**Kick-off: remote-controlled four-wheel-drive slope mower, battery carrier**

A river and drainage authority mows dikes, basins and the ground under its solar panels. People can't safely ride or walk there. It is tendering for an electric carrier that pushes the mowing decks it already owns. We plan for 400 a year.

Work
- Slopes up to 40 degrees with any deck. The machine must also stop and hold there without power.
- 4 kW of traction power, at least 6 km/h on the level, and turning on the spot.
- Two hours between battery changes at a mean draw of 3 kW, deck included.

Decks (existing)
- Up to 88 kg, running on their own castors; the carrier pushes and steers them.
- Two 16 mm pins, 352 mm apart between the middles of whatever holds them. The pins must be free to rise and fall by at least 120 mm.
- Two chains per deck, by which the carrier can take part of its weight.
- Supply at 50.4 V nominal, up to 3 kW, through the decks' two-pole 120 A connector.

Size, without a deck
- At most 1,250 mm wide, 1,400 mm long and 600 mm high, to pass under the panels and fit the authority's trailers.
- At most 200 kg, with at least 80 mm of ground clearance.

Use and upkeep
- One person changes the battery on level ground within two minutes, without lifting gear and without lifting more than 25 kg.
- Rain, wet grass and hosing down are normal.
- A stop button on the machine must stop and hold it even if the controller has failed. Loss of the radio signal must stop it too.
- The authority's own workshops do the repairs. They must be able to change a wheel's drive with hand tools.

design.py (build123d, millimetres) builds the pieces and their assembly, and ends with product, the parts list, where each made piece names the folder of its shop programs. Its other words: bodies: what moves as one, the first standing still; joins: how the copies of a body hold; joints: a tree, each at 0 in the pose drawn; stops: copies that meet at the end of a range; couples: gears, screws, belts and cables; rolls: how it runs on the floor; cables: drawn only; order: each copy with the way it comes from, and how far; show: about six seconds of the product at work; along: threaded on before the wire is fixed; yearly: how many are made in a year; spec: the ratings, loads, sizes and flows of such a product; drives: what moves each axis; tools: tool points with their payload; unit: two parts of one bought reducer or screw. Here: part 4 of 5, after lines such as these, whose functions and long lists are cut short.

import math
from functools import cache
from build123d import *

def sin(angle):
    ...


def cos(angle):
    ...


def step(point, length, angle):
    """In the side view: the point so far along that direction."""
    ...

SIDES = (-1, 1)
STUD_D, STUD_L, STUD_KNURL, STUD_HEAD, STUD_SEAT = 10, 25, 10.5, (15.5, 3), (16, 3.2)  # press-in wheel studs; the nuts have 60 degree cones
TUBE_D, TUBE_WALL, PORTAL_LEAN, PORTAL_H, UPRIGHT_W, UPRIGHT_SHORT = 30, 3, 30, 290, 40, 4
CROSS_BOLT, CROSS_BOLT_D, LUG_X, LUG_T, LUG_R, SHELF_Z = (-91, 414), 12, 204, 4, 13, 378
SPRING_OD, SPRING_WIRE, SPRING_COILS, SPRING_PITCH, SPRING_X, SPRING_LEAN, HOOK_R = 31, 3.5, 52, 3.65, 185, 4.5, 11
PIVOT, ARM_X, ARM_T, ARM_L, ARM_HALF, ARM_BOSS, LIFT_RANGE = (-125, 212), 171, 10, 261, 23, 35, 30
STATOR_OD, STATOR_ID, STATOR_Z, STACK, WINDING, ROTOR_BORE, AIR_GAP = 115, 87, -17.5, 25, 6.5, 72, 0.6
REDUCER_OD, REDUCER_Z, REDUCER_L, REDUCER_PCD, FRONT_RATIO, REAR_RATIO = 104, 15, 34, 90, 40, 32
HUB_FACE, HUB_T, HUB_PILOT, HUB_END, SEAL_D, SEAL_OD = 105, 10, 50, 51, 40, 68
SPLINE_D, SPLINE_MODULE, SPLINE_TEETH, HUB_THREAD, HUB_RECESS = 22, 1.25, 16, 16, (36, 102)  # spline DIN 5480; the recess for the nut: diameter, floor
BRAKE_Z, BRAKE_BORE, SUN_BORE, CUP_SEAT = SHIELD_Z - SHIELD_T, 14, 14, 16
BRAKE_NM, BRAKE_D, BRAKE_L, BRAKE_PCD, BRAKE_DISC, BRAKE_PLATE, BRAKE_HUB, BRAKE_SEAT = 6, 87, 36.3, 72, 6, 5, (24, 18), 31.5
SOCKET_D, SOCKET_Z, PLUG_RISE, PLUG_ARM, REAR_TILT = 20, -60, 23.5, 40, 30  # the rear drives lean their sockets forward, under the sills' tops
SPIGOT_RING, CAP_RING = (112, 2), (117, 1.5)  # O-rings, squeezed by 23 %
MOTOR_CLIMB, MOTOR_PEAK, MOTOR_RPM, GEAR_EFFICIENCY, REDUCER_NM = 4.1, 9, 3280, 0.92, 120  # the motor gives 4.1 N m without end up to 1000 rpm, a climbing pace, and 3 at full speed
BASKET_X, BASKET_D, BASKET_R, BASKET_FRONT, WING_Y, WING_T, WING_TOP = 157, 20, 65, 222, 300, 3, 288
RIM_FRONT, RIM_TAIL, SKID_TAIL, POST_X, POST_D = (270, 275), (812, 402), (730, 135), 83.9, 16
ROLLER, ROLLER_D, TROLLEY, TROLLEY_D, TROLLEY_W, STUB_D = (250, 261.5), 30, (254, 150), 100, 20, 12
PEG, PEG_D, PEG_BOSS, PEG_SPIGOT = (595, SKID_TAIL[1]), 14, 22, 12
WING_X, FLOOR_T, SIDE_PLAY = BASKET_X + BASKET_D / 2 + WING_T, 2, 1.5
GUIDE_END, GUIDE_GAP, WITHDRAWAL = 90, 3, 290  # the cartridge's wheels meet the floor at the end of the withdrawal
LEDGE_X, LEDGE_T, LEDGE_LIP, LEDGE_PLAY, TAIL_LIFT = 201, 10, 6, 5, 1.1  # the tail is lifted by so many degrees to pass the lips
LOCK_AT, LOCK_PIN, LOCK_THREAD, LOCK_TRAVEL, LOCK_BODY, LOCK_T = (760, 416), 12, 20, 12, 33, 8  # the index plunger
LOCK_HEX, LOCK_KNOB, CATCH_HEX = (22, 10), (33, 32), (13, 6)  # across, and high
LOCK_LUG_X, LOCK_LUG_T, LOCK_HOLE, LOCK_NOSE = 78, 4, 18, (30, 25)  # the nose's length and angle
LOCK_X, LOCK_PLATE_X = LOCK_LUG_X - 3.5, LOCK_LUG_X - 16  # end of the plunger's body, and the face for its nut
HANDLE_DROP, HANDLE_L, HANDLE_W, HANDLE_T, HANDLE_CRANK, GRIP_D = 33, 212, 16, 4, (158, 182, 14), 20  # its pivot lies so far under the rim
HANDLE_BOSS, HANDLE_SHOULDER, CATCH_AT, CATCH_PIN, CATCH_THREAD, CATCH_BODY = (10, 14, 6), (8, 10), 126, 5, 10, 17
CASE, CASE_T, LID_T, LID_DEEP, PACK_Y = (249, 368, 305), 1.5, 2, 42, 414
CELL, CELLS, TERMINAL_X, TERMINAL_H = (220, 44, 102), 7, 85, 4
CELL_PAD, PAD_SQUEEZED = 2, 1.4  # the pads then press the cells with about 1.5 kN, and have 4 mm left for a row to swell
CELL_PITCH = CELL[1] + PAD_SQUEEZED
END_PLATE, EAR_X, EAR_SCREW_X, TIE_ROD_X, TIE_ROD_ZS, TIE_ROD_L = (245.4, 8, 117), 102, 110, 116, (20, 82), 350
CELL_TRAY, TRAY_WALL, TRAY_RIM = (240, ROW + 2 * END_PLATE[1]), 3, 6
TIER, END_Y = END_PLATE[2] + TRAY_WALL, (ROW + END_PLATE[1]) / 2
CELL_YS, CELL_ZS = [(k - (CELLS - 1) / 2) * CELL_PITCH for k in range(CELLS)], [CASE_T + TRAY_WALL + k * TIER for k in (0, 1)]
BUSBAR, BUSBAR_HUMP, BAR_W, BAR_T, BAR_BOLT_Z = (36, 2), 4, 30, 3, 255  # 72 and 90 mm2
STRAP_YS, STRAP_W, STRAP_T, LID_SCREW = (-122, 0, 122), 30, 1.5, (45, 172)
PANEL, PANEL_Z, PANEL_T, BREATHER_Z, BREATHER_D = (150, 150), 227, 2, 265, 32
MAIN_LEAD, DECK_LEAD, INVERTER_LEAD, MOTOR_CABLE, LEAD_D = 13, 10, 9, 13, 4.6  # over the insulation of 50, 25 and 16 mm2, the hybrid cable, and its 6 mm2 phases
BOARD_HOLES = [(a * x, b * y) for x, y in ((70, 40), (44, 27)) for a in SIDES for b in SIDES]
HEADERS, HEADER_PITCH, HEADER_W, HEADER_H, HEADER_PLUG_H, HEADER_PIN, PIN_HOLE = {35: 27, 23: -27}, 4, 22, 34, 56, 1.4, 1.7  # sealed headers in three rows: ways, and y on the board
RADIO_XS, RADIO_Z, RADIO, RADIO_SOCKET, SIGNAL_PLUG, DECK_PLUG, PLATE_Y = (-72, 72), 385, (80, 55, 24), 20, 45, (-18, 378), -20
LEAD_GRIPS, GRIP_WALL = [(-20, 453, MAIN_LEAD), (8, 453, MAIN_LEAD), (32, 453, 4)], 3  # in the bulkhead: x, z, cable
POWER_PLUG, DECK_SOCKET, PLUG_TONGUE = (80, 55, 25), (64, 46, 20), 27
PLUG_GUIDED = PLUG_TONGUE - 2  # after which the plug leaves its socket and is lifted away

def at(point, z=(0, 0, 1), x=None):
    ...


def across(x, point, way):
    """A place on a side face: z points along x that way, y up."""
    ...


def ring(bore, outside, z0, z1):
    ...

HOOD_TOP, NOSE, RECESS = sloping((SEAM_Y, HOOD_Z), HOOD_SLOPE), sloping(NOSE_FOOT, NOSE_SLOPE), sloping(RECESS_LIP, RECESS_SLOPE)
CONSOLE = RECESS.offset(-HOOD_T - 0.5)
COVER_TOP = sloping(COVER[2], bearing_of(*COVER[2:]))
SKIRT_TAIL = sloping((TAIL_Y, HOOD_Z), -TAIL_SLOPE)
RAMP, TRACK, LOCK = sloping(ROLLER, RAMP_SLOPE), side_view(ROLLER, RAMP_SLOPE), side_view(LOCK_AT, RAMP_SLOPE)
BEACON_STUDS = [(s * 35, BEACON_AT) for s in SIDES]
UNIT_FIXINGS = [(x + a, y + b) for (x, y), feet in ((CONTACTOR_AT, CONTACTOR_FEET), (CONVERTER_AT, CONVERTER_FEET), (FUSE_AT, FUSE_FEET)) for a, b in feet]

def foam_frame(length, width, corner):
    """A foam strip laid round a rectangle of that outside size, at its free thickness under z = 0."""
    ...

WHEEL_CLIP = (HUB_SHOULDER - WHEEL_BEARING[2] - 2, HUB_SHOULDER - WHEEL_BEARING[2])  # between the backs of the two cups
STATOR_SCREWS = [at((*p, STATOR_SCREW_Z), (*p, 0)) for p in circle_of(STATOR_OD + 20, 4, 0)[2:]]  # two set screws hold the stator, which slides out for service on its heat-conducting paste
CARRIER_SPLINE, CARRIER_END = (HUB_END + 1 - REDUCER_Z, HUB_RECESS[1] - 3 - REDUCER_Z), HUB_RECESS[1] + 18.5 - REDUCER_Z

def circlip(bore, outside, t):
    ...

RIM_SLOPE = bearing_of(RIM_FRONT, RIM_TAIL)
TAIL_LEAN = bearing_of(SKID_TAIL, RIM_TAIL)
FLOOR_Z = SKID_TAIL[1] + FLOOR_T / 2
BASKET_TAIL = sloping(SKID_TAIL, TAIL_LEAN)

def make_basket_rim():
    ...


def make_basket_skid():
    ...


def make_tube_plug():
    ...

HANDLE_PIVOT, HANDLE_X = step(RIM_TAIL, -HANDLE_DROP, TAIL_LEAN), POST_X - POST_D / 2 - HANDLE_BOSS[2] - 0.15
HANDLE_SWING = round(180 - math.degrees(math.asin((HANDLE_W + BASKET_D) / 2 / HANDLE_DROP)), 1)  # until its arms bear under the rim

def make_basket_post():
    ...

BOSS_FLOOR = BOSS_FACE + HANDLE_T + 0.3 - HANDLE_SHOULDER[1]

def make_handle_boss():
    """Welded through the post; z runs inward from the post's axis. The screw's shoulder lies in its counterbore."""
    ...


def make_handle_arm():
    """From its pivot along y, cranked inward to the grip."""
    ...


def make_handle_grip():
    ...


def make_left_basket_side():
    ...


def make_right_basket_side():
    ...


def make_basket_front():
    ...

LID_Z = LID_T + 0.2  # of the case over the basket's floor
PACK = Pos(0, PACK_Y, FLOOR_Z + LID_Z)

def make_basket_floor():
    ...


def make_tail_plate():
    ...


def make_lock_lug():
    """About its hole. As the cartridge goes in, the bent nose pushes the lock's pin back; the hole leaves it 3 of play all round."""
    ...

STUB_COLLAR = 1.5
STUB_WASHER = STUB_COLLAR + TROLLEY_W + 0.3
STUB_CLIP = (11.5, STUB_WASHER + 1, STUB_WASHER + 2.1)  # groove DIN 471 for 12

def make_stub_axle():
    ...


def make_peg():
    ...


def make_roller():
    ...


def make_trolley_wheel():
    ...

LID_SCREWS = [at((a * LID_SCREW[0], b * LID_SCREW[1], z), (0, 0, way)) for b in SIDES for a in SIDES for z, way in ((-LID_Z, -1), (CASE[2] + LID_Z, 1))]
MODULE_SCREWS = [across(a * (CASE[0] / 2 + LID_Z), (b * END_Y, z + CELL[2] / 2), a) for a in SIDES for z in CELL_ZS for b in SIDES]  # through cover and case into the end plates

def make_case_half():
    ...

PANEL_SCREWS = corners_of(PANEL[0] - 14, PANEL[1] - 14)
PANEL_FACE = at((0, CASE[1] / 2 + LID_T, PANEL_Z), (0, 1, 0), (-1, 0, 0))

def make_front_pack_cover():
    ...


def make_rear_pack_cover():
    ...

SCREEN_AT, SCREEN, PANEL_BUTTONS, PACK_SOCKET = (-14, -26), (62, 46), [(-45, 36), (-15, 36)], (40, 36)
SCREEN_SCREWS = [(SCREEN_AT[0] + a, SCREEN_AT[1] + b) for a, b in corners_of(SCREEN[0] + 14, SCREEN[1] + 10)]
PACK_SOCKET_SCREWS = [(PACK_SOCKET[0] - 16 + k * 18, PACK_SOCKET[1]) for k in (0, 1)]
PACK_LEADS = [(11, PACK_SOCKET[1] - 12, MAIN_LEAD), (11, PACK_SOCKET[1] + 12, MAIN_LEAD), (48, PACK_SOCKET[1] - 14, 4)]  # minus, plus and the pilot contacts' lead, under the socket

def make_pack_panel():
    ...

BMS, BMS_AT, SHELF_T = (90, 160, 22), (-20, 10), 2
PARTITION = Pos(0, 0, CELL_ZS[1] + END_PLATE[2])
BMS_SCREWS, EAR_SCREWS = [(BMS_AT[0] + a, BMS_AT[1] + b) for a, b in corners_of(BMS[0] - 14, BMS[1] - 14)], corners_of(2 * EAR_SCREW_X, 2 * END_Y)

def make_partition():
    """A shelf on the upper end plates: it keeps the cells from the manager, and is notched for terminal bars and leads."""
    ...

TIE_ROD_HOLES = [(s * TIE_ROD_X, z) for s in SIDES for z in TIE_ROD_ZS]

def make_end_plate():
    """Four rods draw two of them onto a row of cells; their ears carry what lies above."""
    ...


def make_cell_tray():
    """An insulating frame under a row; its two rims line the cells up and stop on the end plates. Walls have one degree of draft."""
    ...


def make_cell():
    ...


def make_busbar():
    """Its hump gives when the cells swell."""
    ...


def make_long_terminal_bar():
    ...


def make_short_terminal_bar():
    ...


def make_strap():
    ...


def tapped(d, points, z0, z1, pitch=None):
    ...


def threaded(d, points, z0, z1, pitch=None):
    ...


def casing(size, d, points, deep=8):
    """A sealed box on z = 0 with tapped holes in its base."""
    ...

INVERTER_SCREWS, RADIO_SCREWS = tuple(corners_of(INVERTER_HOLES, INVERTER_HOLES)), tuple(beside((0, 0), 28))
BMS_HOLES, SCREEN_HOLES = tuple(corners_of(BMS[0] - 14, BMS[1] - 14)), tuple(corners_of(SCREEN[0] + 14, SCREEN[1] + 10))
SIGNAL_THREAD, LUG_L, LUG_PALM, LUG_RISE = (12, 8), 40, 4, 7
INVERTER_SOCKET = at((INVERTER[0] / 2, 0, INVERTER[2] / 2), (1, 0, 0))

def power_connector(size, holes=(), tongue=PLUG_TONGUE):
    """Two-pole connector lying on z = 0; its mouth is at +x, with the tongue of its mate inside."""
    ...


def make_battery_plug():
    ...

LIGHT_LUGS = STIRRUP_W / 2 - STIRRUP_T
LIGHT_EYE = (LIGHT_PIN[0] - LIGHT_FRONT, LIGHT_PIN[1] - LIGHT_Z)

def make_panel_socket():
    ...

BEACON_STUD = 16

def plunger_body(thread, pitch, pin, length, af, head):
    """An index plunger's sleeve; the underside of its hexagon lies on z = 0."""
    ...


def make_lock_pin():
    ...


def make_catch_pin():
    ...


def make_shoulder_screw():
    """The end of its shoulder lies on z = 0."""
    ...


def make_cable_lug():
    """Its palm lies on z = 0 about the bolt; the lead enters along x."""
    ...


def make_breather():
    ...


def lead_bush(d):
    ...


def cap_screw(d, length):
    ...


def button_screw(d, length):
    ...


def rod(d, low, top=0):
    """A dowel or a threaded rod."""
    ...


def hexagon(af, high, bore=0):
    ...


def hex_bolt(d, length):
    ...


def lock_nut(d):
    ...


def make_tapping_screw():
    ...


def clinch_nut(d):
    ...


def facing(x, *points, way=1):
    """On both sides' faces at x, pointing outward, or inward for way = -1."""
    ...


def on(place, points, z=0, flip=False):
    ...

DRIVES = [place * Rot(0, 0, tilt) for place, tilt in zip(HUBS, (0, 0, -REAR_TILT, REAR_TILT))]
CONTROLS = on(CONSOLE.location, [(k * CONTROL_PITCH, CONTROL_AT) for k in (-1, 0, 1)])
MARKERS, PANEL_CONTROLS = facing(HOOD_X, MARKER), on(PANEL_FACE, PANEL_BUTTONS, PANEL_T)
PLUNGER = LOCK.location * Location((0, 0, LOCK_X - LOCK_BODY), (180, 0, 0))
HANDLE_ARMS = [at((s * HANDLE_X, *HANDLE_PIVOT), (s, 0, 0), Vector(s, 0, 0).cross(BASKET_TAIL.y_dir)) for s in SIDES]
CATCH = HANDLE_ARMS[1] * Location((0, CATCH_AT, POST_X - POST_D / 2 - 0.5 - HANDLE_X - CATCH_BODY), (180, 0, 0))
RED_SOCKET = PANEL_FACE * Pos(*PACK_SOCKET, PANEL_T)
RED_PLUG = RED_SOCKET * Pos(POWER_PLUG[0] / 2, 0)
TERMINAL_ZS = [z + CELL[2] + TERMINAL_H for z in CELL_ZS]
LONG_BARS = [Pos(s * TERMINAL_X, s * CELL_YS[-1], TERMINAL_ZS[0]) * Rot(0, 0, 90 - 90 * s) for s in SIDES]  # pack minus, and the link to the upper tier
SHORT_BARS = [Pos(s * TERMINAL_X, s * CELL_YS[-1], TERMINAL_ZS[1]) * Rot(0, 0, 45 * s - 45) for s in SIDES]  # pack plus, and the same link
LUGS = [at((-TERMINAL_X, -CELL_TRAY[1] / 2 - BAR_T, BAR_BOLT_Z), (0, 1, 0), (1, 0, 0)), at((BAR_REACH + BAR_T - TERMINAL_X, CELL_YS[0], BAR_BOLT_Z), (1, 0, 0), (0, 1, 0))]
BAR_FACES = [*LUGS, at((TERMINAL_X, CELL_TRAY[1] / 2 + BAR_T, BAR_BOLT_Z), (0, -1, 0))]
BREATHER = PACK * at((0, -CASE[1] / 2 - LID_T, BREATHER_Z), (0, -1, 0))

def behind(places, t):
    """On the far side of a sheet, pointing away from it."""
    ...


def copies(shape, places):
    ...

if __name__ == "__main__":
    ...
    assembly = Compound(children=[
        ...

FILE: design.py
        LOCK.location * Pos(0, 0, LOCK_PLATE_X - 10) * hexagon(30, 10, LOCK_THREAD),  # Lock nut-1
        PLUNGER * plunger_body(LOCK_THREAD, 1.5, LOCK_PIN, LOCK_BODY, *LOCK_HEX),  # Lock body-1
        PLUNGER * make_lock_pin(),  # Lock pin-1

        make_basket_front(),  # Basket front-1
        make_basket_rim(),  # Basket rim-1
        make_basket_skid(),  # Basket skid-1
        *copies(make_basket_post(), [at((s * POST_X, *step(SKID_TAIL, BASKET_D / 2, TAIL_LEAN)), BASKET_TAIL.y_dir, (1, 0, 0)) for s in SIDES]),  # Basket post
        *copies(make_tube_plug(), [at((s * BASKET_X, RIM_FRONT[0], z), (0, -cos(slope), -sin(slope))) for s in SIDES for z, slope in ((RIM_FRONT[1], RIM_SLOPE), (SKID_TAIL[1], 0))]),  # Tube plug
        make_left_basket_side(),  # Left basket side-1
        make_right_basket_side(),  # Right basket side-1
        Pos(0, 0, FLOOR_Z) * make_basket_floor(),  # Basket floor-1
        BASKET_TAIL.location * Location((0, 93, POST_D / 2 + 0.05), (180, 0, 0)) * make_tail_plate(),  # Tail plate-1
        *copies(make_handle_boss(), facing(POST_X, HANDLE_PIVOT, way=-1)),  # Handle boss
        *copies(make_handle_arm(), HANDLE_ARMS),  # Handle arm
        across(0, step(HANDLE_PIVOT, -HANDLE_L, TAIL_LEAN), 1) * make_handle_grip(),  # Handle grip-1
        *copies(make_shoulder_screw(), facing(POST_X - BOSS_FLOOR, HANDLE_PIVOT, way=-1)),  # Handle screw
        CATCH * plunger_body(CATCH_THREAD, 1, CATCH_PIN, CATCH_BODY, *CATCH_HEX),  # Catch body-1
        CATCH * make_catch_pin(),  # Catch pin-1
        HANDLE_ARMS[1] * Location((0, CATCH_AT, -HANDLE_T), (180, 0, 90)) * hexagon(16, 5, CATCH_THREAD),  # Catch nut-1
        LOCK.location * Pos(0, 0, LOCK_LUG_X) * make_lock_lug(),  # Lock lug-1
        *copies(make_peg(), facing(BASKET_X, PEG)),  # Peg
        *copies(make_stub_axle(), facing(WING_X, ROLLER, TROLLEY)),  # Stub axle
        *copies(ring(STUB_D + 0.2, 26, 0, 1), facing(WING_X + STUB_WASHER, ROLLER, TROLLEY)),  # Stub washer
        *copies(circlip(STUB_CLIP[0], 16, 1), facing(WING_X + STUB_CLIP[1], ROLLER, TROLLEY)),  # Stub circlip
        *copies(make_roller(), facing(WING_X + STUB_COLLAR + 0.15, ROLLER)),  # Roller
        *copies(make_trolley_wheel(), facing(WING_X + STUB_COLLAR + 0.15, TROLLEY)),  # Trolley wheel
        *copies(make_case_half(), [PACK * Rot(0, 0, 180), PACK]),  # Case half
        PACK * Rot(0, 0, 180) * make_front_pack_cover(),  # Front pack cover-1
        BREATHER * make_breather(),  # Breather-1
        behind([BREATHER], LID_T)[0] * hexagon(38, 5, BREATHER_D),  # Breather nut-1
        PACK * make_rear_pack_cover(),  # Rear pack cover-1
        *copies(foam_frame(CASE[0], CASE[2], 4), [PACK * at((0, s * CASE[1] / 2, CASE[2] / 2), (0, s, 0), (1, 0, 0)) for s in SIDES]),  # Pack gasket
        *copies(make_tapping_screw(), [PACK * p for p in LID_SCREWS + on(PANEL_FACE, PANEL_SCREWS, PANEL_T)]),  # Pack screw
        *copies(button_screw(4, 16), [PACK * p for p in MODULE_SCREWS]),  # Module screw
        *copies(make_cell_tray(), [PACK * Pos(0, 0, z - TRAY_WALL) for z in CELL_ZS]),  # Cell tray
        *copies(make_end_plate(), [PACK * at((0, s * END_Y, z), (0, -1, 0), (1, 0, 0)) for z in CELL_ZS for s in SIDES]),  # End plate
        *copies(rod(5, -TIE_ROD_L), [PACK * at((x, TIE_ROD_L / 2, z + up), (0, 1, 0)) for z in CELL_ZS for x, up in TIE_ROD_HOLES]),  # Tie rod
        *copies(lock_nut(5), [PACK * at((x, s * CELL_TRAY[1] / 2, z + up), (0, s, 0)) for z in CELL_ZS for s in SIDES for x, up in TIE_ROD_HOLES]),  # Tie rod nut
        *copies(make_cell(), [PACK * Pos(0, y, z) for z in CELL_ZS for y in CELL_YS]),  # Cell
        *copies(Box(CELL[0], CELL_PAD, CELL[2]), [PACK * Pos(0, (k - CELLS / 2) * CELL_PITCH, z + CELL[2] / 2) for z in CELL_ZS for k in range(CELLS + 1)]),  # Cell pad
        *copies(make_busbar(), [PACK * Pos((-1) ** k * TERMINAL_X, y + CELL_PITCH / 2, z) for z in TERMINAL_ZS for k, y in enumerate(CELL_YS[:-1])]),  # Busbar
        *copies(make_long_terminal_bar(), [PACK * p for p in LONG_BARS]),  # Long terminal bar
        *copies(make_short_terminal_bar(), [PACK * p for p in SHORT_BARS]),  # Short terminal bar
        *copies(make_cable_lug(), [PACK * p for p in LUGS]),  # Cable lug
        *copies(hex_bolt(8, 20), behind([PACK * p for p in BAR_FACES], BAR_T)),  # Terminal bolt
        *copies(lock_nut(8), [PACK * p * Pos(0, 0, t) for p, t in zip(BAR_FACES, (LUG_PALM, LUG_PALM, BAR_T))]),  # Terminal nut
        PACK * PARTITION * make_partition(),  # Partition-1
        *copies(button_screw(4, 12), on(PACK * PARTITION, EAR_SCREWS, SHELF_T)),  # Partition screw
        PACK * PARTITION * Pos(*BMS_AT, SHELF_T) * casing(BMS, 4, BMS_HOLES),  # Battery manager-1
        *copies(button_screw(4, 8), on(PACK * PARTITION, BMS_SCREWS, 0, True)),  # Manager screw
        PACK * PANEL_FACE * make_pack_panel(),  # Pack panel-1
        on(PACK * PANEL_FACE, [SCREEN_AT], 0, True)[0] * casing((SCREEN[0] + 24, SCREEN[1] + 20, 10), 3, SCREEN_HOLES),  # Pack screen-1
        *copies(cap_screw(3, 8), on(PACK * PANEL_FACE, SCREEN_SCREWS, PANEL_T)),  # Screen screw
        PACK * PANEL_CONTROLS[1] * make_panel_socket(),  # Data socket-1
        PACK * RED_SOCKET * power_connector(POWER_PLUG, tuple((x - PACK_SOCKET[0], 0) for x, _ in PACK_SOCKET_SCREWS)),  # Pack socket-1
        *copies(cap_screw(4, 30), on(PACK * PANEL_FACE, PACK_SOCKET_SCREWS, PANEL_T + POWER_PLUG[2] - 2)),  # Pack socket screw
        *copies(clinch_nut(4), on(PACK * PANEL_FACE, PACK_SOCKET_SCREWS, 0, True)),  # Pack socket nut
        *copies(lead_bush(MAIN_LEAD), on(PACK * PANEL_FACE, [p[:2] for p in PACK_LEADS[:2]])),  # Lead bush
        PACK * PANEL_FACE * Pos(*PACK_LEADS[2][:2]) * lead_bush(4),  # Pilot bush-1

        PACK * RED_PLUG * make_battery_plug(),  # Battery plug-1
        *copies(make_strap(), [PACK * Pos(0, y, -LID_Z - FLOOR_T) for y in STRAP_YS]),  # Strap
    ])


# ---------------------------------------------------------------- Product
def n(name, *numbers):
    return [f"{name}-{k}" for k in numbers or (1,)]


def all_of(name, count):
    return n(name, *range(1, count + 1))


def nth(name, i, each=1):
    """The copies that belong to drive or side number i, counted from 0."""
    return n(name, *range(i * each + 1, (i + 1) * each + 1))


def axle_part(name, i, each=1):
    return nth(f"{('Front', 'Rear')[i // 2]} {name}", i % 2, each)


def made(material, finish, *names):
    return {name: {"folder": name.lower().replace(" ", "_"), "material": material, "finish": finish} for name in names}


def unit(what, material, finish, grams, **more):
    return {"bought": what, "material": material, "finish": finish, "grams": grams, **more}


def socket_thread(place):
    return [{"male": False, "d": SIGNAL_THREAD[0], "pitch": 1, "from": list(place.position), "to": list((place * Pos(0, 0, -SIGNAL_THREAD[1] - 1)).position)}]


def put(names, way=None, travel=60, **more):
    """A step of the assembly: from a direction, or along a list of moves from its place outward."""
    if isinstance(way, list):
        return {"put": names, "path": way, **more}
    return {"put": names, **({"from": [round(v, 4) for v in Vector(way).normalized()], "travel": travel} if way is not None else {}), **more}


def group(name, steps, way, travel=200, **more):
    return [{"group": name, "steps": steps}, put(["@" + name], way, travel, **more)]


ORANGE, GREY, BLACK, ZINC = "#f08214 paint", "#4b5259 paint", "#1b1b1d paint", "zinc steel"
UP, DOWN, AHEAD, BEHIND, LEFT, RIGHT = (0, 0, 1), (0, 0, -1), (0, -1, 0), (0, 1, 0), (-1, 0, 0), (1, 0, 0)
OUTWARD, INWARD = (LEFT, RIGHT), (RIGHT, LEFT)
PORTAL_FACE = (0, -cos(PORTAL_LEAN), sin(PORTAL_LEAN))
WHEELS = ["front left", "front right", "rear left", "rear right"]
RATIOS = 2 * [FRONT_RATIO] + 2 * [REAR_RATIO]
MOTOR = "frameless brushless motor 115 x 25, bore 72, 48 V, 1000 W, 3 N m at 3280 rpm, 4.1 N m continuous to 1000 rpm and 4.3 at stall, 9 N m peak, Hall sensors and thermistor"
STOP_NAME = "emergency stop button 22 mm, 40 mm low head, twist release, 2 NC"
KEY_NAME = "panel key switch 22 mm, two positions, maintained, 1 NO, 60 V, key drawn when off"
BUTTON_NAME = "illuminated push button 22 mm, green LED 24 V, 1 NO"
LIGHT_NAME = "work light, six LEDs, 10 to 30 V, 18 W, 160 x 43 x 54, IP67"
PLUNGER_NAME = "index plunger M20x1.5, pin 12, travel 12, with rest position"
CATCH_NAME = "index plunger M10x1 with pull ring, pin 5, travel 5"
BARREL = threaded(22, [(0, 0)], 0, -14)

PIECES = {
    **made("structural steel S355", ORANGE, "Side plate", "Cheek", "Portal tube"),
    **made("mild steel S235", ORANGE, "Cross tube", "Cross tube sleeve", "Bulkhead", "Upright", "Upright sleeve", "Top band", "Bottom band", "Bay plate", "Ramp", "Peg ledge", "Guide", "Lift stop", "Hoop", "Rail", "Rail foot", "Left spring bracket", "Right spring bracket",
           "Cover tab", "Hood tab", "Lock plate", "Knob plate", "Console", "Belly plate"),
    **made("steel DC01", GREY, "Front cover", "Front hood", "Recess", "Hood top", "Hood skirt", "Hood tongue", "Hood locator", "Vent mesh", "Left basket side", "Right basket side", "Tail plate"),
    **made("steel DC01", ORANGE, "Vent baffle"),
    **made("steel DC01", BLACK, "Socket plate", "Pack panel"),
    **made("mild steel S235", GREY, "Basket front", "Basket rim", "Basket skid", "Basket post", "Basket floor", "Lock lug", "Handle boss", "Handle arm", "Handle grip"),
    **made("stainless steel 304", "stainless steel", "Peg", "Stub axle", "Light stirrup"),
    **made("structural steel S355", ZINC, "Lift arm", "Tie bar"),
    **made("steel C45", ZINC, "Pivot rod"),
    **made("free-cutting steel 11SMnPb30", ZINC, "Pivot spacer", "Rotor cup"),
    **made("stainless spring steel 301", "stainless steel", "Lift spring"),
    **made("aluminium A356", BLACK, "Drive housing"),
    **made("aluminium 6061-T6", BLACK, "Axle spacer"),
    **made("alloy steel 42CrMo4", ZINC, "Front hub", "Rear hub"),
    **made("steel C45", "blackened steel", "Motor shaft", "End shield"),
    **made("aluminium 3003-H14", BLACK, "Brake cover"),
    **made("aluminium 5052-H32", "aluminium", "Electronics tray", "Partition"),
    **made("aluminium 5052-H32", BLACK, "Case half"),
    **made("aluminium 5052-H32", ORANGE, "Front pack cover", "Rear pack cover"),
    **made("aluminium 6061-T6", "aluminium", "End plate"),
    **made("aluminium 1050-H14", "aluminium", "Busbar"),
    **made("aluminium 1050-H14", ORANGE, "Long terminal bar", "Short terminal bar"),  # the epoxy coat insulates them
    **made("PC-ABS V0", "black plastic", "Cell tray", "Board cover"),
    **made("acetal (POM)", "white plastic", "Roller"),
    **made("FR4", "green", "Controller board"),
    # Screws without a lock nut go in with medium-strength thread locker
    **{name: {"bought": size, "finish": ZINC} for name, size in {
        "Upright bolt": "ISO4017 M8x60", "Upright washer": "ISO7089 M8", "Upright nut": "ISO7040 M8", "Front drive screw": "ISO4762 M6x65", "Rear drive screw": "ISO4762 M6x20", "Reducer screw": "ISO4762 M6x35",
        "Brake screw": "ISO4762 M4x40", "Shield screw": "ISO4762 M4x12", "Stator screw": "ISO4026 M6x10", "Spacer dowel": "ISO2338 6x16", "Pivot washer": "ISO7089 M12",
        "Pivot nut": "ISO7040 M12", "Cross bolt": "ISO4017 M12x80", "Cross bolt nut": "ISO7040 M12", "Buffer nut": "ISO7040 M6", "Light screw": "ISO7380 M5x10", "Cover bolt": "ISO4017 M6x12", "Clinch nut": "CLINCH M6",
        "Hood screw": "ISO7380 M5x8", "Vent screw": "ISO7380 M5x30", "Small lock nut": "ISO7040 M5", "Cheek screw": "ISO7380 M5x12", "Socket screw": "ISO4762 M4x25", "Radio screw": "ISO7380 M5x8",
        "Belly bolt": "ISO4017 M6x40", "Unit screw": "ISO4762 M5x10", "Standoff": "STANDOFF M3x10", "Board screw": "ISO4762 M3x8", "Pack screw": "TAPPING 4.2x9.5", "Manager screw": "ISO7380 M4x8",
        "Screen screw": "ISO4762 M3x8", "Pack socket screw": "ISO4762 M4x30", "Board cover screw": "ISO4762 M4x10", "Clip screw": "ISO7380 M4x8", "Lock nut": "ISO4035 M20x1.5", "Catch nut": "ISO4035 M10x1",
        "Module screw": "ISO7380 M4x16", "Partition screw": "ISO7380 M4x12", "Tie rod": "ROD M5x350", "Tie rod nut": "ISO7040 M5", "Terminal bolt": "ISO4017 M8x20", "Terminal nut": "ISO7040 M8",
        **dict.fromkeys(("Hoop nut", "Flange nut", "Unit nut"), "CLINCH M5"), **dict.fromkeys(("Socket nut", "Board cover nut", "Pack socket nut"), "CLINCH M4")}.items()},
    **{f"{kind} bearing {part}": unit(what, "bearing steel 100Cr6", "steel", grams) for kind, what, weights in (("Wheel", "taper roller bearing 30206, 30 x 62 x 17.25", (76, 154)), ("Motor", "ball bearing 6002-2RS C3, 15 x 32 x 9", (16, 14)))
       for part, grams in zip(("outer", "inner"), weights)},
    **{name: unit(what, "spring steel", "blackened steel", grams, flexible=True) for name, what, grams in (
        ("Housing circlip", "internal circlip DIN 472 62 x 2", 11), ("Shield circlip", "internal circlip DIN 472 32 x 1.2", 2.2), ("Wave washer", "wave spring washer 31.6 x 26.4 x 0.4, free height 3, 50 N at 1.6", 0.75),
        ("Shaft circlip", "external circlip DIN 471 15 x 1", 0.7), ("Stub circlip", "external circlip DIN 471 12 x 1", 0.5))},
    "Cone spacer": unit("ground spacer ring 30 x 38 x 4.5, sold matched to its pair of bearings for 0.05 of end play", "bearing steel 100Cr6", "steel", 15),
    "Hub nut": unit("all-metal flange lock nut DIN 6927 M16x1.5", "zinc steel", ZINC, 50, threads=tapped(HUB_THREAD, [(0, 0)], 0, 16)),
    "Stub washer": unit("shim washer 12 x 26 x 1", "stainless steel 304", "stainless steel", 3.3),
    **{name: {"bought": f"ORING {bore}x{cord}", "material": "rubber NBR", "finish": "black rubber"} for name, (bore, cord) in (("Spigot O-ring", SPIGOT_RING), ("Cover O-ring", CAP_RING))},
    "Hub seal": unit("rotary shaft seal 40 x 68 x 7, type AS, nbr", "rubber NBR", "black rubber", 25),
    **{f"{axle} reducer {part}": unit(f"two-stage planetary reducer {ratio}:1, 104 x 34, greased, {REDUCER_NM} N m rated, 350 N m peak, output shaft DIN 5480 W22 with threaded end", "case-hardening steel 16MnCr5", "steel", grams, **more)
       for axle, ratio in (("Front", FRONT_RATIO), ("Rear", REAR_RATIO))
       for part, grams, more in (("ring", 820, {}), ("carrier", 1150, {"threads": threaded(HUB_THREAD, [(0, 0)], CARRIER_SPLINE[1], CARRIER_END)}), ("sun", 35, {}))},
    "Stator": unit(MOTOR, "laminated silicon steel", "steel", 549),
    "Windings": unit(MOTOR, "copper, potted", "copper", 370),
    "Hall board": unit(MOTOR, "glass-epoxy board", "green", 5),
    "Magnet ring": unit(MOTOR, "steel ring with neodymium magnets", "nickel", 367),
    "Key": unit("parallel key DIN 6885 A 5 x 5 x 12", "steel C45", "steel", 2),
    **{f"Brake {part}": unit(f"spring-applied brake {BRAKE_NM} N m, 24 V 22 W, bore {BRAKE_BORE}, {BRAKE_D} x {BRAKE_L}, with two release screws", material, finish, grams)
       for part, material, finish, grams in (("body", "mild steel S235", ZINC, 613), ("plate", "mild steel S235", "steel", 212), ("disc", "steel hub, aluminium disc with linings", "black", 80))},
    "Release plug": unit("blind sealing grommet for hole 10, wall 1.5, IP67", "rubber EPDM", "black rubber", 0.5),
    "Drive socket": unit("keyed hybrid motor socket M20x1.5 with sealing saddle, 3 x 45 A (90 A peak) and 9 signal contacts, IP67", "brass", "nickel", 40, threads=threaded(SOCKET_D, [(0, 0)], -12, -2) + threaded(SOCKET_D, [(0, 0)], 3, 10)),
    "Drive socket nut": unit("flat lock nut M20x1.5, 24 across flats", "brass", "nickel", 4.5, threads=tapped(SOCKET_D, [(0, 0)], 0, 3)),
    "Drive plug": unit("keyed angled hybrid motor plug M20x1.5, 3 x 45 A (90 A peak) and 9 signal contacts, IP67", "zinc", "nickel", 75, threads=tapped(SOCKET_D, [(0, 0)], 3, 10)),
    "Signal plug": unit("moulded M12 plug, A-coded, IP67", "TPU", "black plastic", 12, threads=threaded(SIGNAL_THREAD[0], [(0, 0)], 0, -SIGNAL_THREAD[1], 1)),
    **{f"{end} {part}": unit(f"{ways}-way {what}", material, finish, grams * ways) for end, ways in zip(("Rear", "Front"), HEADERS) for part, what, material, finish, grams in (
        ("header", "sealed keyed vertical board header, 4 mm pitch, 8 A a contact", "PBT-GF30 V0", "black plastic", 1.3), ("loom plug", "sealed keyed latching plug, 4 mm pitch, 8 A a contact", "PBT-GF30 V0", "black plastic", 1.4),
        ("header gasket", "header's self-adhesive closed-cell EPDM foam gasket, 3 thick", "foam", "black foam", 0.02))},
    "Board gasket": unit("self-adhesive closed-cell EPDM foam strip 6 x 3, 520 long", "foam", "black foam", 2),
    "Pack gasket": unit("self-adhesive closed-cell EPDM foam strip 6 x 3, 1 m", "foam", "black foam", 3),
    "Breather": unit("pack breather M32x1.5 with membrane and burst disc, opens at 0.1 bar, IP67", "PA6 V0", "black plastic", 16, threads=threaded(BREATHER_D, [(0, 0)], 0, -10)),
    "Breather nut": unit("lock nut M32x1.5, 38 across flats", "PA6", "black plastic", 2.5, threads=tapped(BREATHER_D, [(0, 0)], 0, 5)),
    "Cable lug": unit("tinned copper tube lug 50 mm2, M8", "copper", "tin", 35),
    "Knob washer": unit("self-adhesive rubber washer 20 x 6.5 x 2.5", "rubber EPDM", "black rubber", 0.8),
    "Lead sleeve": unit("silicone sleeve 4.6 x 5.7, 10.5 long", "silicone", "white rubber", 0.11),
    **{name: unit(f"push-in rubber bush for {d} mm cable, hole {d + 4}, wall 2", "rubber EPDM", "black rubber", grams) for name, d, grams in (("Lead bush", MAIN_LEAD, 0.8), ("Pilot bush", 4, 0.3))},
    "Cable clip": unit("rubber-lined cable clamp DIN 3016 for 13 mm, band 12, hole 4.3", "zinc steel", ZINC, 9),
    "Motor grommet": unit("split membrane grommet for 13 mm cable, hole 40, wall 5", "rubber EPDM", "black rubber", 12),
    "Cheek grommet": unit("rubber grommet 14 x 10 x 5", "rubber", "black rubber", 1.5),
    **{f"{kind} lead grip": unit(f"strain relief grommet for {d} mm cable, hole {d + 2 * GRIP_WALL}, wall 2", "rubber", "black rubber", grams) for kind, d, grams in (("Power", MAIN_LEAD, 1.6), ("Pilot", 4, 0.7))},
    "Front tyre": unit("tubeless all-terrain tyre 18 x 10-10", "rubber NR", "#2c2c2e rubber", 5400),
    "Rear tyre": unit("tubeless turf tyre 15 x 6.00-6", "rubber NR", "#2c2c2e rubber", 2700),
    "Front rim": unit("steel wheel rim 10 x 8, four holes on 100", "steel DC01", "#c9cbcd paint", 4200),
    "Rear rim": unit("steel wheel rim 6 x 4.5, four holes on 80", "steel DC01", "#c9cbcd paint", 1500),
    "Valve": unit("tyre valve TR412 with cap", "rubber", "black rubber", 8),
    "Wheel stud": unit("press-in wheel stud M10 x 25, class 10.9, headed, knurled for a 10.5 hole", "zinc steel", ZINC, 20, threads=threaded(STUD_D, [(0, 0)], HUB_T - STUD_SEAT[1], STUD_L)),
    "Wheel nut": unit("wheel nut M10 with 60 degree cone, 17 across flats", "zinc steel", ZINC, 24, threads=tapped(STUD_D, [(0, 0)], -2.6, 18)),
    "Hub cap": unit("push-on hub cap for a 50 pilot", "rubber EPDM", "black rubber", 11),
    "Pivot bush": unit("flanged sintered bush 16 x 22 x 16, flange 28 x 3", "sintered bronze", "bronze", 23.6),
    "Buffer": unit("rubber bump stop 25 x 20 with a steel stud M6 x 18", "zinc steel and bonded natural rubber", "black rubber", 20, threads=threaded(6, [(0, 0)], 0, 18)),
    "Work light": unit(LIGHT_NAME, "aluminium A380", BLACK, 270, threads=[{"male": False, "d": 5, "pitch": 0.8, "from": [s * LIGHT_LUGS, *LIGHT_EYE], "to": [s * (LIGHT_LUGS - 8), *LIGHT_EYE]} for s in SIDES]),
    "Work light reflector": unit(LIGHT_NAME, "PC", "#eceeee plastic", 30),
    **{name: unit("clip-on edge trim 6 x 8 for 1.5 sheet, steel-cored", "rubber EPDM", "#303032 rubber", grams) for name, grams in (("Edge trim", 14), ("Hood trim", 9))},
    "Cover knob": unit("knurled knob 20 with steel stud M6 x 12", "PA6", "black plastic", 8, threads=threaded(6, [(0, 0)], 0, -12)),
    "Hood knob": unit("wing knob 34 with steel stud M6 x 12", "PA6", "black plastic", 14, threads=threaded(6, [(0, 0)], 0, -12)),
    "Vent spacer": unit("spacer sleeve 10 x 5.3 x 18", "aluminium 6061-T6", "aluminium", 3),
    "Marker lamp": unit("round LED marker lamp 42, white, 24 V 1 W, 22 mm barrel", "PC", "#e6e8ea plastic", 22, threads=BARREL),
    "Key switch": unit(KEY_NAME, "zinc", "chrome", 40, threads=BARREL),
    "Key barrel": unit(KEY_NAME, "zinc", "chrome", 12),
    "Stop switch": unit(STOP_NAME, "PA6", "#f2c416 plastic", 45, threads=BARREL),
    "Stop mushroom": unit(STOP_NAME, "PA6", "#e0382f plastic", 15),
    "Power button": unit(BUTTON_NAME, "PA6", "black plastic", 24, threads=BARREL),
    "Button lens": unit(BUTTON_NAME, "PC", "#109a3c plastic", 3),
    "Data socket": unit("circular data socket, 22 mm barrel, with cap", "brass", "nickel", 30, threads=BARREL),
    "Ring nut": unit("fixing ring M22x1.5", "PA6", "black plastic", 2, threads=tapped(22, [(0, 0)], 0, 5)),
    "Beacon": unit("oval amber LED warning lamp 112 x 44, 24 V 3 W, two studs M5", "PC", "#f59a14 plastic", 55, threads=threaded(5, [(x, 0) for x, _ in BEACON_STUDS], 0, -BEACON_STUD)),
    "Antenna": unit("flat combination antenna for metal surfaces, 115 x 47 x 5: 2.4 GHz, 4G and satellite positioning, IP67", "ASA", "#f08214 plastic", 45),
    "Implement socket": unit("two-pole power connector 120 A, blue, with pilot contacts", "PC", "#1463b4 plastic", 90),
    "Pack socket": unit("two-pole battery connector, 175 A housing with 250 A contacts for 50 mm2 and pilot contacts, red, panel half", "PC", "#c8281e plastic", 170),
    "Battery plug": unit("two-pole battery connector, 175 A housing with 250 A contacts for 50 mm2 and pilot contacts, red, cable half", "PC", "#c8281e plastic", 160),
    "Inverter": unit("twin brushless motor inverter 80 V, 2 x 40 A, 75 A peak, CAN, Hall inputs, precharge, enable input, regeneration folds back at 58.8 V, IP65", "aluminium 6061-T6", "aluminium", 1000,
                     threads=tapped(5, INVERTER_SCREWS, 0, 10) + socket_thread(INVERTER_SOCKET)),
    "Radio receiver": unit("radio control receiver 2.4 GHz with fail-safe and two stop relays 6 A, CAN, 24 V 2 W", "ABS", "black plastic", 120, threads=tapped(5, RADIO_SCREWS, 0, 8) + socket_thread(Pos(-RADIO_SOCKET, 0, RADIO[2]))),
    "Telemetry unit": unit("satellite positioning and 4G telemetry unit with two-axis tilt sensor, CAN, 24 V 2 W", "ABS", "dark grey plastic", 110, threads=tapped(5, RADIO_SCREWS, 0, 8) + socket_thread(Pos(RADIO_SOCKET, 0, RADIO[2]))),
    "Contactor": unit("sealed DC contactor 250 A, coil 24 V 0.4 A, with auxiliary contact and terminal cover", "PBT-GF30 V0", "black plastic", 470),
    "Converter": unit("sealed DC-DC converter 36 to 75 V in, 24 V 10 A out, with enable input", "aluminium A380", "aluminium", 300),
    "Fuse box": unit("sealed fuse box IP67 with minus bar and 70 V fuses: main 200 A, 2 x 80 A, 100 A and 10 A", "PBT-GF30 V0", "black plastic", 700),
    "Lock body": unit(PLUNGER_NAME, "zinc steel", ZINC, 66, threads=threaded(LOCK_THREAD, [(0, 0)], -1, -LOCK_BODY)),
    "Lock pin": unit(PLUNGER_NAME, "steel pin, blackened, with a pa6 knob", "black", 66),
    "Catch body": unit(CATCH_NAME, "zinc steel", ZINC, 12, threads=threaded(CATCH_THREAD, [(0, 0)], -1, -CATCH_BODY, 1)),
    "Catch pin": unit(CATCH_NAME, "stainless steel 303", "stainless steel", 8),
    "Handle screw": unit("shoulder screw 8 x 10, M6, ISO 7379, 12.9", "alloy steel 12.9", "blackened steel", 11.1, threads=threaded(6, [(0, 0)], -2.6, -11)),
    "Tube plug": unit("push-in plug for tube 20 x 1.5", "rubber EPDM", "black rubber", 3),
    "Trolley wheel": unit("solid-tyred wheel 100 x 20, plain bore 12", "PP", "black plastic", 120),
    "Cell": unit("prismatic lithium-ion cell 3.6 V 150 Ah, 220 x 44 x 102, aluminium terminals, insulating wrap", "aluminium 3003-H14", "#2d62b0 plastic", 2600),
    "Cell pad": unit("self-adhesive compression pad for prismatic cells, 220 x 102 x 2", "foam", "grey foam", 10),
    "Battery manager": unit("battery management and protection unit 14S 200 A, 400 A for 10 s, CAN, with fuse, balancer and four thermistors", "aluminium 6061-T6", "aluminium", 650, threads=tapped(4, BMS_HOLES, 0, 8)),
    "Pack screen": unit("battery monitor display 2.8 inch, 5 V", "PC", "#202428 plastic", 45, threads=tapped(3, SCREEN_HOLES, 0, 8)),
    "Strap": unit("hook-and-loop cinch strap 30 x 1.5", "fabric", "#141414 fabric", 40),
}

BASKET = n("Basket front") + n("Basket rim") + n("Basket skid") + n("Basket post", 1, 2) + n("Left basket side") + n("Right basket side") + n("Basket floor") + n("Tail plate") + n("Lock lug") + n("Peg", 1, 2) + n("Handle boss", 1, 2) + all_of("Stub axle", 4)
BODIES = {"frame": n("Cheek")}
for i, wheel in enumerate(WHEELS):
    BODIES[wheel + " wheel"] = [*(c for part in ("hub", "reducer carrier", "tyre", "rim") for c in axle_part(part, i)), *nth("Wheel bearing inner", i, 2), *nth("Wheel stud", i, 4), *nth("Wheel nut", i, 4),
                                *(c for part in ("Cone spacer", "Hub nut", "Valve", "Hub cap") for c in nth(part, i))]
    BODIES[wheel + " rotor"] = [*axle_part("reducer sun", i), *nth("Key", i, 2), *nth("Motor bearing inner", i, 2), *(c for part in ("Motor shaft", "Brake disc", "Rotor cup", "Magnet ring", "Shaft circlip") for c in nth(part, i))]
BODIES |= {
    "lift": [c for part in ("Lift arm", "Tie bar", "Pivot spacer", "Pivot washer", "Pivot nut") for c in n(part, 1, 2)] + n("Pivot rod"),
    "cartridge": BASKET + n("Ring nut", 6, 7) + n("Power button", 2) + n("Button lens", 2) + [c for part, count in {
        "Stub washer": 4, "Stub circlip": 4, "Handle screw": 2, "Case half": 2, "Front pack cover": 1, "Rear pack cover": 1, "Breather": 1, "Breather nut": 1, "Pack screw": 12, "Module screw": 8, "Cell tray": 2, "End plate": 4, "Tie rod": 8, "Tie rod nut": 16,
        "Cell": 2 * CELLS, "Cell pad": 2 * CELLS + 2, "Busbar": 2 * CELLS - 2, "Long terminal bar": 2, "Short terminal bar": 2, "Cable lug": 2, "Terminal bolt": 3, "Terminal nut": 3, "Tube plug": 4, "Partition": 1, "Partition screw": 4, "Battery manager": 1, "Manager screw": 4,
        "Pack panel": 1, "Pack screen": 1, "Screen screw": 4, "Data socket": 1, "Pack socket": 1, "Pack socket screw": 2, "Pack socket nut": 2, "Lead bush": 2, "Pilot bush": 1, "Pack gasket": 2, "Strap": 3}.items() for c in all_of(part, count)],
    "handle": n("Handle arm", 1, 2) + n("Handle grip") + n("Catch body") + n("Catch nut"), "catch": n("Catch pin"),
    **{f"{side} {part.lower()}": nth(part, i) for part in ("Roller", "Trolley wheel", "Lift spring") for i, side in enumerate(("left", "right"))},
    "plug": n("Battery plug"), "lock": n("Lock pin"), "stop button": n("Stop mushroom"), "key": n("Key barrel"),
}

WELDS = [("Bulkhead-1", "Cross tube-2"), ("Rail-1", "Lock plate-1"), ("Rail-1", "Knob plate-1"), ("Front hood-1", "Recess-1"), ("Hood top-1", "Hood skirt-1"), ("Basket rim-1", "Lock lug-1"),
         ("Basket front-1", "Basket rim-1"), ("Basket front-1", "Basket skid-1"), ("Basket floor-1", "Basket skid-1"), ("Basket floor-1", "Basket front-1"), ("Case half-1", "Case half-2")]  # MIG; hoods and case TIG; busbars by laser
for k, side in ((1, "Left"), (2, "Right")):
    WELDS += [(f"{a}-{k}", f"{b}-{k}") for a, b in (("Side plate", "Top band"), ("Side plate", "Bottom band"), ("Bay plate", "Top band"), ("Bay plate", "Bottom band"), ("Bay plate", "Ramp"), ("Bay plate", "Guide"), ("Ramp", "Peg ledge"),
                                                     ("Rail foot", "Top band"), ("Cheek", "Cover tab"), ("Cheek", "Lift stop"), ("Basket post", "Handle boss"))]
    WELDS += [(f"{a}-{k}", b) for a, others in {
        "Cheek": n("Portal tube", 1, 2) + n("Cross tube", 1, 2) + n("Bulkhead") + n(side + " spring bracket"), "Side plate": n("Portal tube", 1, 2) + n("Cross tube", 1, 2), "Upright": n("Portal tube", 1, 2),
        "Top band": n("Hoop"), "Rail foot": n("Rail"), "Bay plate": n("Rail"), "Hood tab": n("Portal tube", 2), "Hood tongue": n("Hood top"), "Peg": n("Basket skid"), "Handle arm": n("Handle grip"),
        "Basket post": n("Basket rim") + n("Basket skid") + n("Tail plate") + n(side + " basket side")}.items() for b in others]
    WELDS += [(f"{side} spring bracket-1", "Portal tube-2"), (f"{side} basket side-1", "Basket rim-1"), (f"{side} basket side-1", "Basket skid-1")]
WELDS += [(sleeve, f"Upright-{i + 1}") for i in (0, 1) for sleeve in nth("Upright sleeve", i, 2)]
WELDS += [(sleeve, f"Cross tube-{k % 2 + 1}") for k, sleeve in enumerate(all_of("Cross tube sleeve", 4))]
WELDS += [(stub, "Basket front-1") for stub in all_of("Stub axle", 4)]
WELDS += [(f"Busbar-{tier * (CELLS - 1) + k}", f"Cell-{tier * CELLS + k + j}") for tier in (0, 1) for k in range(1, CELLS) for j in (0, 1)]
WELDS += [(f"{size} terminal bar-{k}", f"Cell-{tier * CELLS + cell}") for tier, size in enumerate(("Long", "Short")) for k, cell in ((1, 1), (2, CELLS))]
WELDS += [(plate, "Hood skirt-1") for plate in all_of("Hood locator", 4)]
JOINS = [[*two, "weld"] for two in WELDS] + [["Edge trim-1", "Front cover-1", "clamp"], ["Hood trim-1", "Hood skirt-1", "clamp"]]
for i in range(4):
    JOINS += [[a, b, how] for firsts, (b,), how in (
        (nth("Wheel bearing outer", i, 2) + nth("Hub seal", i), nth("Drive housing", i), "press"), (nth("Wheel bearing inner", i, 2) + nth("Wheel stud", i, 4) + nth("Hub cap", i), axle_part("hub", i), "press"),
        (nth("Lead sleeve", i, 4), nth("End shield", i), "press"), (nth("Motor bearing inner", i, 2) + nth("Rotor cup", i), nth("Motor shaft", i), "press"),
        (nth("Release plug", i, 2), nth("Brake cover", i), "press"), (nth("Magnet ring", i), nth("Rotor cup", i), "glue")) for a in firsts]
    JOINS += [[c, *axle_part("rim", i), "press"] for c in axle_part("tyre", i) + nth("Valve", i)]  # the air seats the beads, and the valve is pulled through its hole
JOINS += [[a, b, "press"] for k in (1, 2) for a, b in ((f"Pivot bush-{k}", f"Cheek-{k}"), (f"Clinch nut-{k}", "Front cover-1"), *[(c, f"Axle spacer-{k}") for c in nth("Spacer dowel", k - 1, 2)])]
TRAY_NUTS = all_of("Standoff", len(BOARD_HOLES)) + all_of("Unit nut", len(UNIT_FIXINGS)) + all_of("Board cover nut", 4)
JOINS += [[c, sheet + "-1", "press"] for sheet, pressed in {
    "Electronics tray": n("Clinch nut", 3, 4, 5, 6) + TRAY_NUTS, "Hoop": all_of("Hoop nut", 4), "Console": all_of("Flange nut", 4), "Socket plate": n("Flange nut", 5, 6, 7, 8) + n("Socket nut", 1, 2),
    "Pack panel": n("Pack socket nut", 1, 2) + n("Lead bush", 1, 2) + n("Pilot bush")}.items() for c in pressed]
JOINS += [[foam, on_, "glue"] for foam, on_ in zip(n("Board gasket") + n("Rear header gasket") + n("Front header gasket") + n("Pack gasket", 1, 2) + n("Knob washer"), n("Board cover", 1, 1, 1) + n("Front pack cover") + n("Rear pack cover") + n("Knob plate"))]
JOINS += [[f"{end} header-1", other, how] for end in ("Rear", "Front") for other, how in (("Controller board-1", "solder"), (f"{end} loom plug-1", "snap"))]
JOINS += [["Pack panel-1", other, "glue"] for other in n("Rear pack cover") + n("Pack screen")]  # bedded in sealant, as are the pack's screws
JOINS += [[f"Cell pad-{tier * (CELLS + 1) + k}", f"Cell-{tier * CELLS + min(k, CELLS)}", "glue"] for tier in (0, 1) for k in range(1, CELLS + 2)]
JOINS += [[plug, tube, "press"] for plug, tube in zip(all_of("Tube plug", 4), 2 * ["Basket rim-1", "Basket skid-1"])]
JOINS += [[strap, other, "tie"] for strap in all_of("Strap", 3) for other in n("Case half", 1, 2)]  # cinched through the basket's floor and shut by hook and loop

JOINTS = [{"name": f"{wheel} {part}", "type": "hinge", "on": "frame", "moves": f"{wheel} {part}", "at": tuple((drive * Pos(0, 0, z)).position), "axis": RIGHT}
          for part, z in (("wheel", WHEEL_CLIP[1]), ("rotor", STATOR_Z)) for wheel, drive in zip(WHEELS, DRIVES)]
JOINTS += [
    {"name": "lift", "type": "hinge", "on": "frame", "moves": "lift", "at": [0, *PIVOT], "axis": LEFT, "range": [0, LIFT_RANGE], "holds_by": "load"},
    {"name": "lock", "type": "slide", "on": "frame", "moves": "lock", "at": tuple(PLUNGER.position), "axis": LEFT, "range": [0, LOCK_TRAVEL]},
    {"name": "cartridge", "type": "turn-slide", "on": "frame", "moves": "cartridge", "at": [0, *ROLLER], "axis": tuple(RAMP.y_dir), "about": RIGHT, "range": {"slide": [0, WITHDRAWAL], "turn": [0, TAIL_LIFT]}, "comes_out": True,
     "holds_by": ["Lock pin-1", "Lock lug-1"], "after": {"lock": LOCK_TRAVEL, "plug": PLUG_GUIDED, "cartridge.turn": TAIL_LIFT}},  # the handle lifts its tail over the lips and leads it down the ramp, and then it rolls away on its own wheels
    {"name": "catch", "type": "slide", "on": "handle", "moves": "catch", "at": tuple(CATCH.position), "axis": LEFT, "range": [0, CATCH_PIN]},
    {"name": "handle", "type": "hinge", "on": "cartridge", "moves": "handle", "at": [0, *HANDLE_PIVOT], "axis": RIGHT, "range": [0, HANDLE_SWING], "holds_by": ["Catch pin-1", "Basket post-2"], "after": {"catch": CATCH_PIN}},
    {"name": "plug", "type": "slide", "on": "cartridge", "moves": "plug", "at": tuple((PACK * RED_PLUG).position), "axis": LEFT, "range": [0, PLUG_GUIDED], "comes_out": True},  # once pulled, it stays with the frame on its leads
    {"name": "stop button", "type": "slide", "on": "frame", "moves": "stop button", "at": tuple(CONTROLS[1].position), "axis": tuple(CONSOLE.z_dir), "range": [-5, 0]},
    {"name": "key", "type": "hinge", "on": "frame", "moves": "key", "at": tuple(CONTROLS[0].position), "axis": tuple(CONSOLE.z_dir), "range": [-90, 0]},
    *[{"name": f"{side} {part}", "type": "hinge", "on": "cartridge", "moves": f"{side} {part}", "at": [s * (WING_X + TROLLEY_W / 2), *point], "axis": RIGHT}
      for part, point in (("roller", ROLLER), ("trolley wheel", TROLLEY)) for side, s in zip(("left", "right"), SIDES)],
    *[{"name": f"{side} lift spring", "type": "hinge", "on": "frame", "moves": f"{side} lift spring", "at": [s * SPRING_X, *CROSS_BOLT], "axis": RIGHT, "slack": True} for side, s in zip(("left", "right"), SIDES)],
]


def drive_steps(i):
    """One wheel drive, built on the bench, bolted into its side plate from outside, and plugged in."""
    out, back, radial = OUTWARD[i % 2], INWARD[i % 2], Plane(DRIVES[i]).y_dir
    wheel_bearings, motor_bearings = ([nth(f"{kind} bearing outer", i, 2)[k:k + 1] + nth(f"{kind} bearing inner", i, 2)[k:k + 1] for k in (0, 1)] for kind in ("Wheel", "Motor"))
    rotor = [put(nth("Motor shaft", i)), put(motor_bearings[1], back, 70), put(nth("Rotor cup", i), out), put(nth("Magnet ring", i), back, 80), put(nth("Key", i, 2)[1:], radial, 15)]
    shield = [put(nth("End shield", i)), put(nth("Spigot O-ring", i), out, 45), put(nth("Cover O-ring", i) + nth("Lead sleeve", i, 4), back), put(nth("Shield circlip", i, 2)[:1], back), put(nth("Shield circlip", i, 2)[1:], out), put(nth("Wave washer", i), out),
              *group(f"rotor {i + 1}", rotor, out, 90), put(motor_bearings[0], back), put(nth("Shaft circlip", i), back), put(nth("Key", i, 2)[:1], radial, 70),
              put([c for part in ("disc", "plate", "body") for c in nth("Brake " + part, i)], back), put(nth("Brake screw", i, 3), back)]
    cover = [put(nth("Brake cover", i)), put(nth("Drive socket", i), radial, 20), put(nth("Drive socket nut", i), -radial, 20), put(nth("Release plug", i, 2), back, 20)]
    drive = [put(nth("Drive housing", i)), put(nth("Housing circlip", i), out), put(wheel_bearings[0], back, 120), put(nth("Cone spacer", i), out), put(wheel_bearings[1], out), put(nth("Hub seal", i), out),
             *group(f"hub {i + 1}", [put(axle_part("hub", i)), put(nth("Wheel stud", i, 4), back)], out, 100),
             put(axle_part("reducer ring", i) + axle_part("reducer carrier", i) + axle_part("reducer sun", i), back, 160), put(nth("Reducer screw", i, 8), back, 100), put(nth("Hub nut", i), out),
             put(nth("Stator", i) + nth("Windings", i) + nth("Hall board", i), back), *[put([c], Plane(DRIVES[i] * place).z_dir, 20) for c, place in zip(nth("Stator screw", i, 2), STATOR_SCREWS)],
             *group(f"shield {i + 1}", shield, back, 90), *group(f"brake cover {i + 1}", cover, back, 70), put(nth("Shield screw", i, 4), back)]
    spacer = group(f"spacer {i + 1}", [put(nth("Axle spacer", i)), put(nth("Spacer dowel", i, 2), back)], out, 60) if i < 2 else []
    return [*spacer, *group(f"drive {i + 1}", drive, out, 150), put(axle_part("drive screw", i, 8), out, 120), put(nth("Drive plug", i), [tuple(radial * 8), (55 * back[0], 0, 0), (0, 0, 300)])]


def wheel_steps(i):
    out = OUTWARD[i % 2]
    wheel = [put(axle_part("rim", i)), put(nth("Valve", i), out), put(axle_part("tyre", i), out, 300)]  # a tyre machine levers the beads over the flange
    return [*group(WHEELS[i] + " wheel", wheel, out, 250), put(nth("Wheel nut", i, 4), out, 150), put(nth("Hub cap", i), out, 150)]


def both(name, ways, travel=60, each=1):
    return [put(nth(name, i, each), way, travel) for i, way in enumerate(ways)]


def cheek_screws(first, last):
    return [put(nth("Cheek screw", i, 8)[first:last], OUTWARD[i], 25) for i in (0, 1)]


FRAME_STEPS = [
    put(n("Cheek")), put(n("Portal tube", 1, 2) + n("Cross tube", 1, 2), RIGHT, 600), put(n("Cheek", 2), RIGHT, 200), put(all_of("Cross tube sleeve", 4), DOWN), put(n("Bulkhead"), BEHIND),
    put(n("Cover tab", 1, 2), COVER_TOP.z_dir), put(n("Hood tab", 1, 2), NOSE.y_dir), put(n("Left spring bracket"), LEFT, 150), put(n("Right spring bracket"), RIGHT, 150), *both("Lift stop", OUTWARD),
    *both("Upright", OUTWARD, 80), *both("Upright sleeve", OUTWARD, each=2), *[step_ for name in ("Top band", "Bottom band", "Side plate") for step_ in both(name, OUTWARD, 80)],
    *[step_ for i in (0, 1) for step_ in group(f"bay plate {i + 1}", [put(nth("Bay plate", i)), put(nth("Ramp", i) + nth("Guide", i), INWARD[i]), put(nth("Peg ledge", i), RAMP.z_dir)], BEHIND, 450)],
    *group("hoop", [put(n("Hoop")), put(n("Hoop nut", 1, 2), -HOOD_TOP.z_dir), put(n("Hoop nut", 3), RIGHT), put(n("Hoop nut", 4), LEFT)], UP), *group("rail", [put(n("Rail")), put(n("Rail foot", 1, 2), AHEAD), put(n("Lock plate"), AHEAD), put(n("Knob plate"), UP)], UP),
    put(all_of("Upright washer", 4), PORTAL_FACE), put(all_of("Upright nut", 4), PORTAL_FACE), *both("Upright bolt", OUTWARD, 70, 2), *both("Pivot bush", OUTWARD, 20),
    *both("Cheek grommet", OUTWARD, 20), *both("Motor grommet", OUTWARD, 20, 2), put(n("Power lead grip", 1, 2) + n("Pilot lead grip"), BEHIND), put(n("Knob washer"), SKIRT_TAIL.z_dir),
    *both("Cable clip", INWARD, each=2), *both("Clip screw", INWARD, each=2),
]
TRAY_STEPS = [put(n("Electronics tray")), put(n("Clinch nut", 3, 4, 5, 6), UP), put(TRAY_NUTS, DOWN), put(n("Contactor") + n("Converter") + n("Fuse box"), UP), put(all_of("Unit screw", len(UNIT_FIXINGS)), UP),
              *group("board", [put(n("Controller board")), put(n("Rear header") + n("Front header"), UP)], UP), put(all_of("Board screw", len(BOARD_HOLES)), UP),
              *group("board cover", [put(n("Board cover")), put(n("Board gasket") + n("Rear header gasket") + n("Front header gasket"), DOWN)], UP), put(all_of("Board cover screw", 4), UP)]
CONSOLE_STEPS = [put(n("Console")), *both("Flange nut", INWARD, 20, 2), *[put(parts, CONSOLE.z_dir, 70) for parts in (
                     n("Key switch") + n("Key barrel"), n("Stop switch") + n("Stop mushroom"), n("Power button") + n("Button lens"), n("Antenna"), n("Beacon"))],
                 put(n("Ring nut", 1, 2, 3) + n("Small lock nut", 7, 8), -CONSOLE.z_dir)]
ELECTRIC_STEPS = [
    *group("tray", TRAY_STEPS, [(0, 0, 75), (0, -400, 0)]), put(n("Belly plate"), DOWN), put(all_of("Belly bolt", 4), DOWN),
    *both("Inverter", [[(-6 * s, 0, 0), (0, -25, 0), (0, 0, 350)] for s in SIDES]), *cheek_screws(4, 8), put(n("Radio receiver") + n("Telemetry unit"), [(0, -40, 0), (0, 0, 170)]), put(all_of("Radio screw", 4), BEHIND),
    put(n("Signal plug", 1, 2), AHEAD, 250), put(n("Signal plug", 3, 4), [(0, -12, 0), (0, 0, 120)]), put(n("Rear loom plug") + n("Front loom plug"), [(0, 0, 20), (0, -300, 0)]),
    *group("socket", [put(n("Socket plate")), put(n("Flange nut", 5, 6), RIGHT), put(n("Flange nut", 7, 8), LEFT), put(n("Socket nut", 1, 2), BEHIND), put(n("Implement socket"), AHEAD), put(n("Socket screw", 1, 2), AHEAD)], [(0, 10, 0), (0, 0, 200)]), *cheek_screws(2, 4),
    *group("console", CONSOLE_STEPS, [(0, 0, 25), (0, -40, 0), (0, 0, 150)]), *cheek_screws(0, 2),
]
FRONT_STEPS = [
    put(n("Pivot rod"), RIGHT, 480), put(n("Tie bar", 1, 2), RIGHT, 480),
    *both("Pivot spacer", OUTWARD, 140), *both("Lift arm", [[(31 * s, 0, 0), (0, 0, 20), (0, -300, 0)] for s in SIDES]), *both("Pivot washer", OUTWARD, 110), *both("Pivot nut", OUTWARD, 110),
    put(n("Buffer", 1, 2), DOWN, 30),
    *[step_ for i in (0, 1) for step_ in group(f"light {i + 1}", [put(nth("Work light", i) + nth("Work light reflector", i)), put(nth("Light stirrup", i), DOWN), *[put([c], way) for c, way in zip(nth("Light screw", i, 2), OUTWARD)]], UP, 90)],
    put(n("Buffer nut", 1, 2), [(0, 0, 12), (0, -60, 0)]), put(n("Lift spring", 1, 2), PORTAL_FACE, 200),
    *both("Cross bolt", INWARD, 90), *[put(nth("Cross bolt nut", i), [[s * 16, 0, 0], [0, -60, 0]]) for i, s in enumerate(SIDES)],
    *group("front cover", [put(n("Front cover")), *both("Clinch nut", INWARD, 20), put(n("Edge trim"), COVER_TOP.y_dir)], PORTAL_FACE, 120),
    *both("Cover bolt", [[(14 * s, 0, 0), (0, 0, 300)] for s in SIDES]), put(n("Cover knob", 1, 2), COVER_TOP.z_dir, 20),
]
FRONT_HOOD_STEPS = [put(n("Front hood")), put(n("Recess"), DOWN), *both("Marker lamp", OUTWARD), put(n("Ring nut", 4), RIGHT, 30), put(n("Ring nut", 5), LEFT, 30)]

BASKET_STEPS = [put(n("Basket skid")), put(n("Basket floor"), UP), put(n("Basket front"), AHEAD), put(n("Basket post", 1, 2), BEHIND), put(n("Basket rim"), UP), put(n("Tail plate"), BASKET_TAIL.z_dir), *both("Handle boss", INWARD, 30),
                put(n("Left basket side"), [[-0.5, 30, 3], [-60, 0, 0]]), put(n("Right basket side"), [[0.5, 30, 3], [60, 0, 0]]), put(n("Lock lug"), (0, -4, 3)), *both("Peg", OUTWARD), *both("Stub axle", OUTWARD, each=2),
                put(n("Tube plug", 1, 3), [(0, *step((0, 0), -14, RIM_SLOPE)), (0, 0, 80)]), put(n("Tube plug", 2, 4), [(0, -14, 0), (0, 0, 250)]), *both("Roller", OUTWARD), *both("Trolley wheel", OUTWARD), *both("Stub washer", OUTWARD, each=2), *both("Stub circlip", OUTWARD, each=2),
                *group("handle", [put(n("Handle grip")), *both("Handle arm", OUTWARD)], -BASKET_TAIL.z_dir, 60), *both("Handle screw", INWARD, 30), *group("catch", [put(n("Catch body") + n("Catch pin")), put(n("Catch nut"), RIGHT)], [(-20, 0, 0), tuple(BASKET_TAIL.z_dir * -60)])]
PANEL_STEPS = [put(n("Pack panel")), put(n("Pack socket nut", 1, 2) + n("Lead bush", 1, 2) + n("Pilot bush"), AHEAD), put(n("Pack screen"), AHEAD), put(all_of("Screen screw", 4), BEHIND), put(n("Power button", 2) + n("Button lens", 2) + n("Data socket"), BEHIND), put(n("Ring nut", 6, 7), AHEAD),
               put(n("Pack socket"), BEHIND), put(n("Pack socket screw", 1, 2), BEHIND)]


def tier_steps(tier):
    """A row is stacked on its tray between the end plates, drawn together until the pads are squeezed to size, and welded."""
    cells, pads, (front, rear), nuts = nth("Cell", tier, CELLS), nth("Cell pad", tier, CELLS + 1), nth("End plate", tier, 2), nth("Tie rod nut", tier, 8)
    row = [*[copy for two in zip(pads, cells) for copy in two], pads[-1]]
    return [put(nth("Cell tray", tier)), *[put([copy], BEHIND, 360) for copy in row], put([front], AHEAD), put([rear], BEHIND), put(nth("Tie rod", tier, 4), BEHIND, 360), put(nuts[:4], AHEAD), put(nuts[4:], BEHIND),
            put(nth("Busbar", tier, CELLS - 1) + n(("Long", "Short")[tier] + " terminal bar", 1, 2), UP)]


PACK_STEPS = [*tier_steps(0), *group("upper tier", tier_steps(1), UP, 200),
              *group("partition", [put(n("Partition")), put(n("Battery manager"), UP), put(all_of("Manager screw", 4), DOWN)], UP, 60), put(all_of("Partition screw", 4), UP), put(n("Cable lug", 1, 2), UP)]
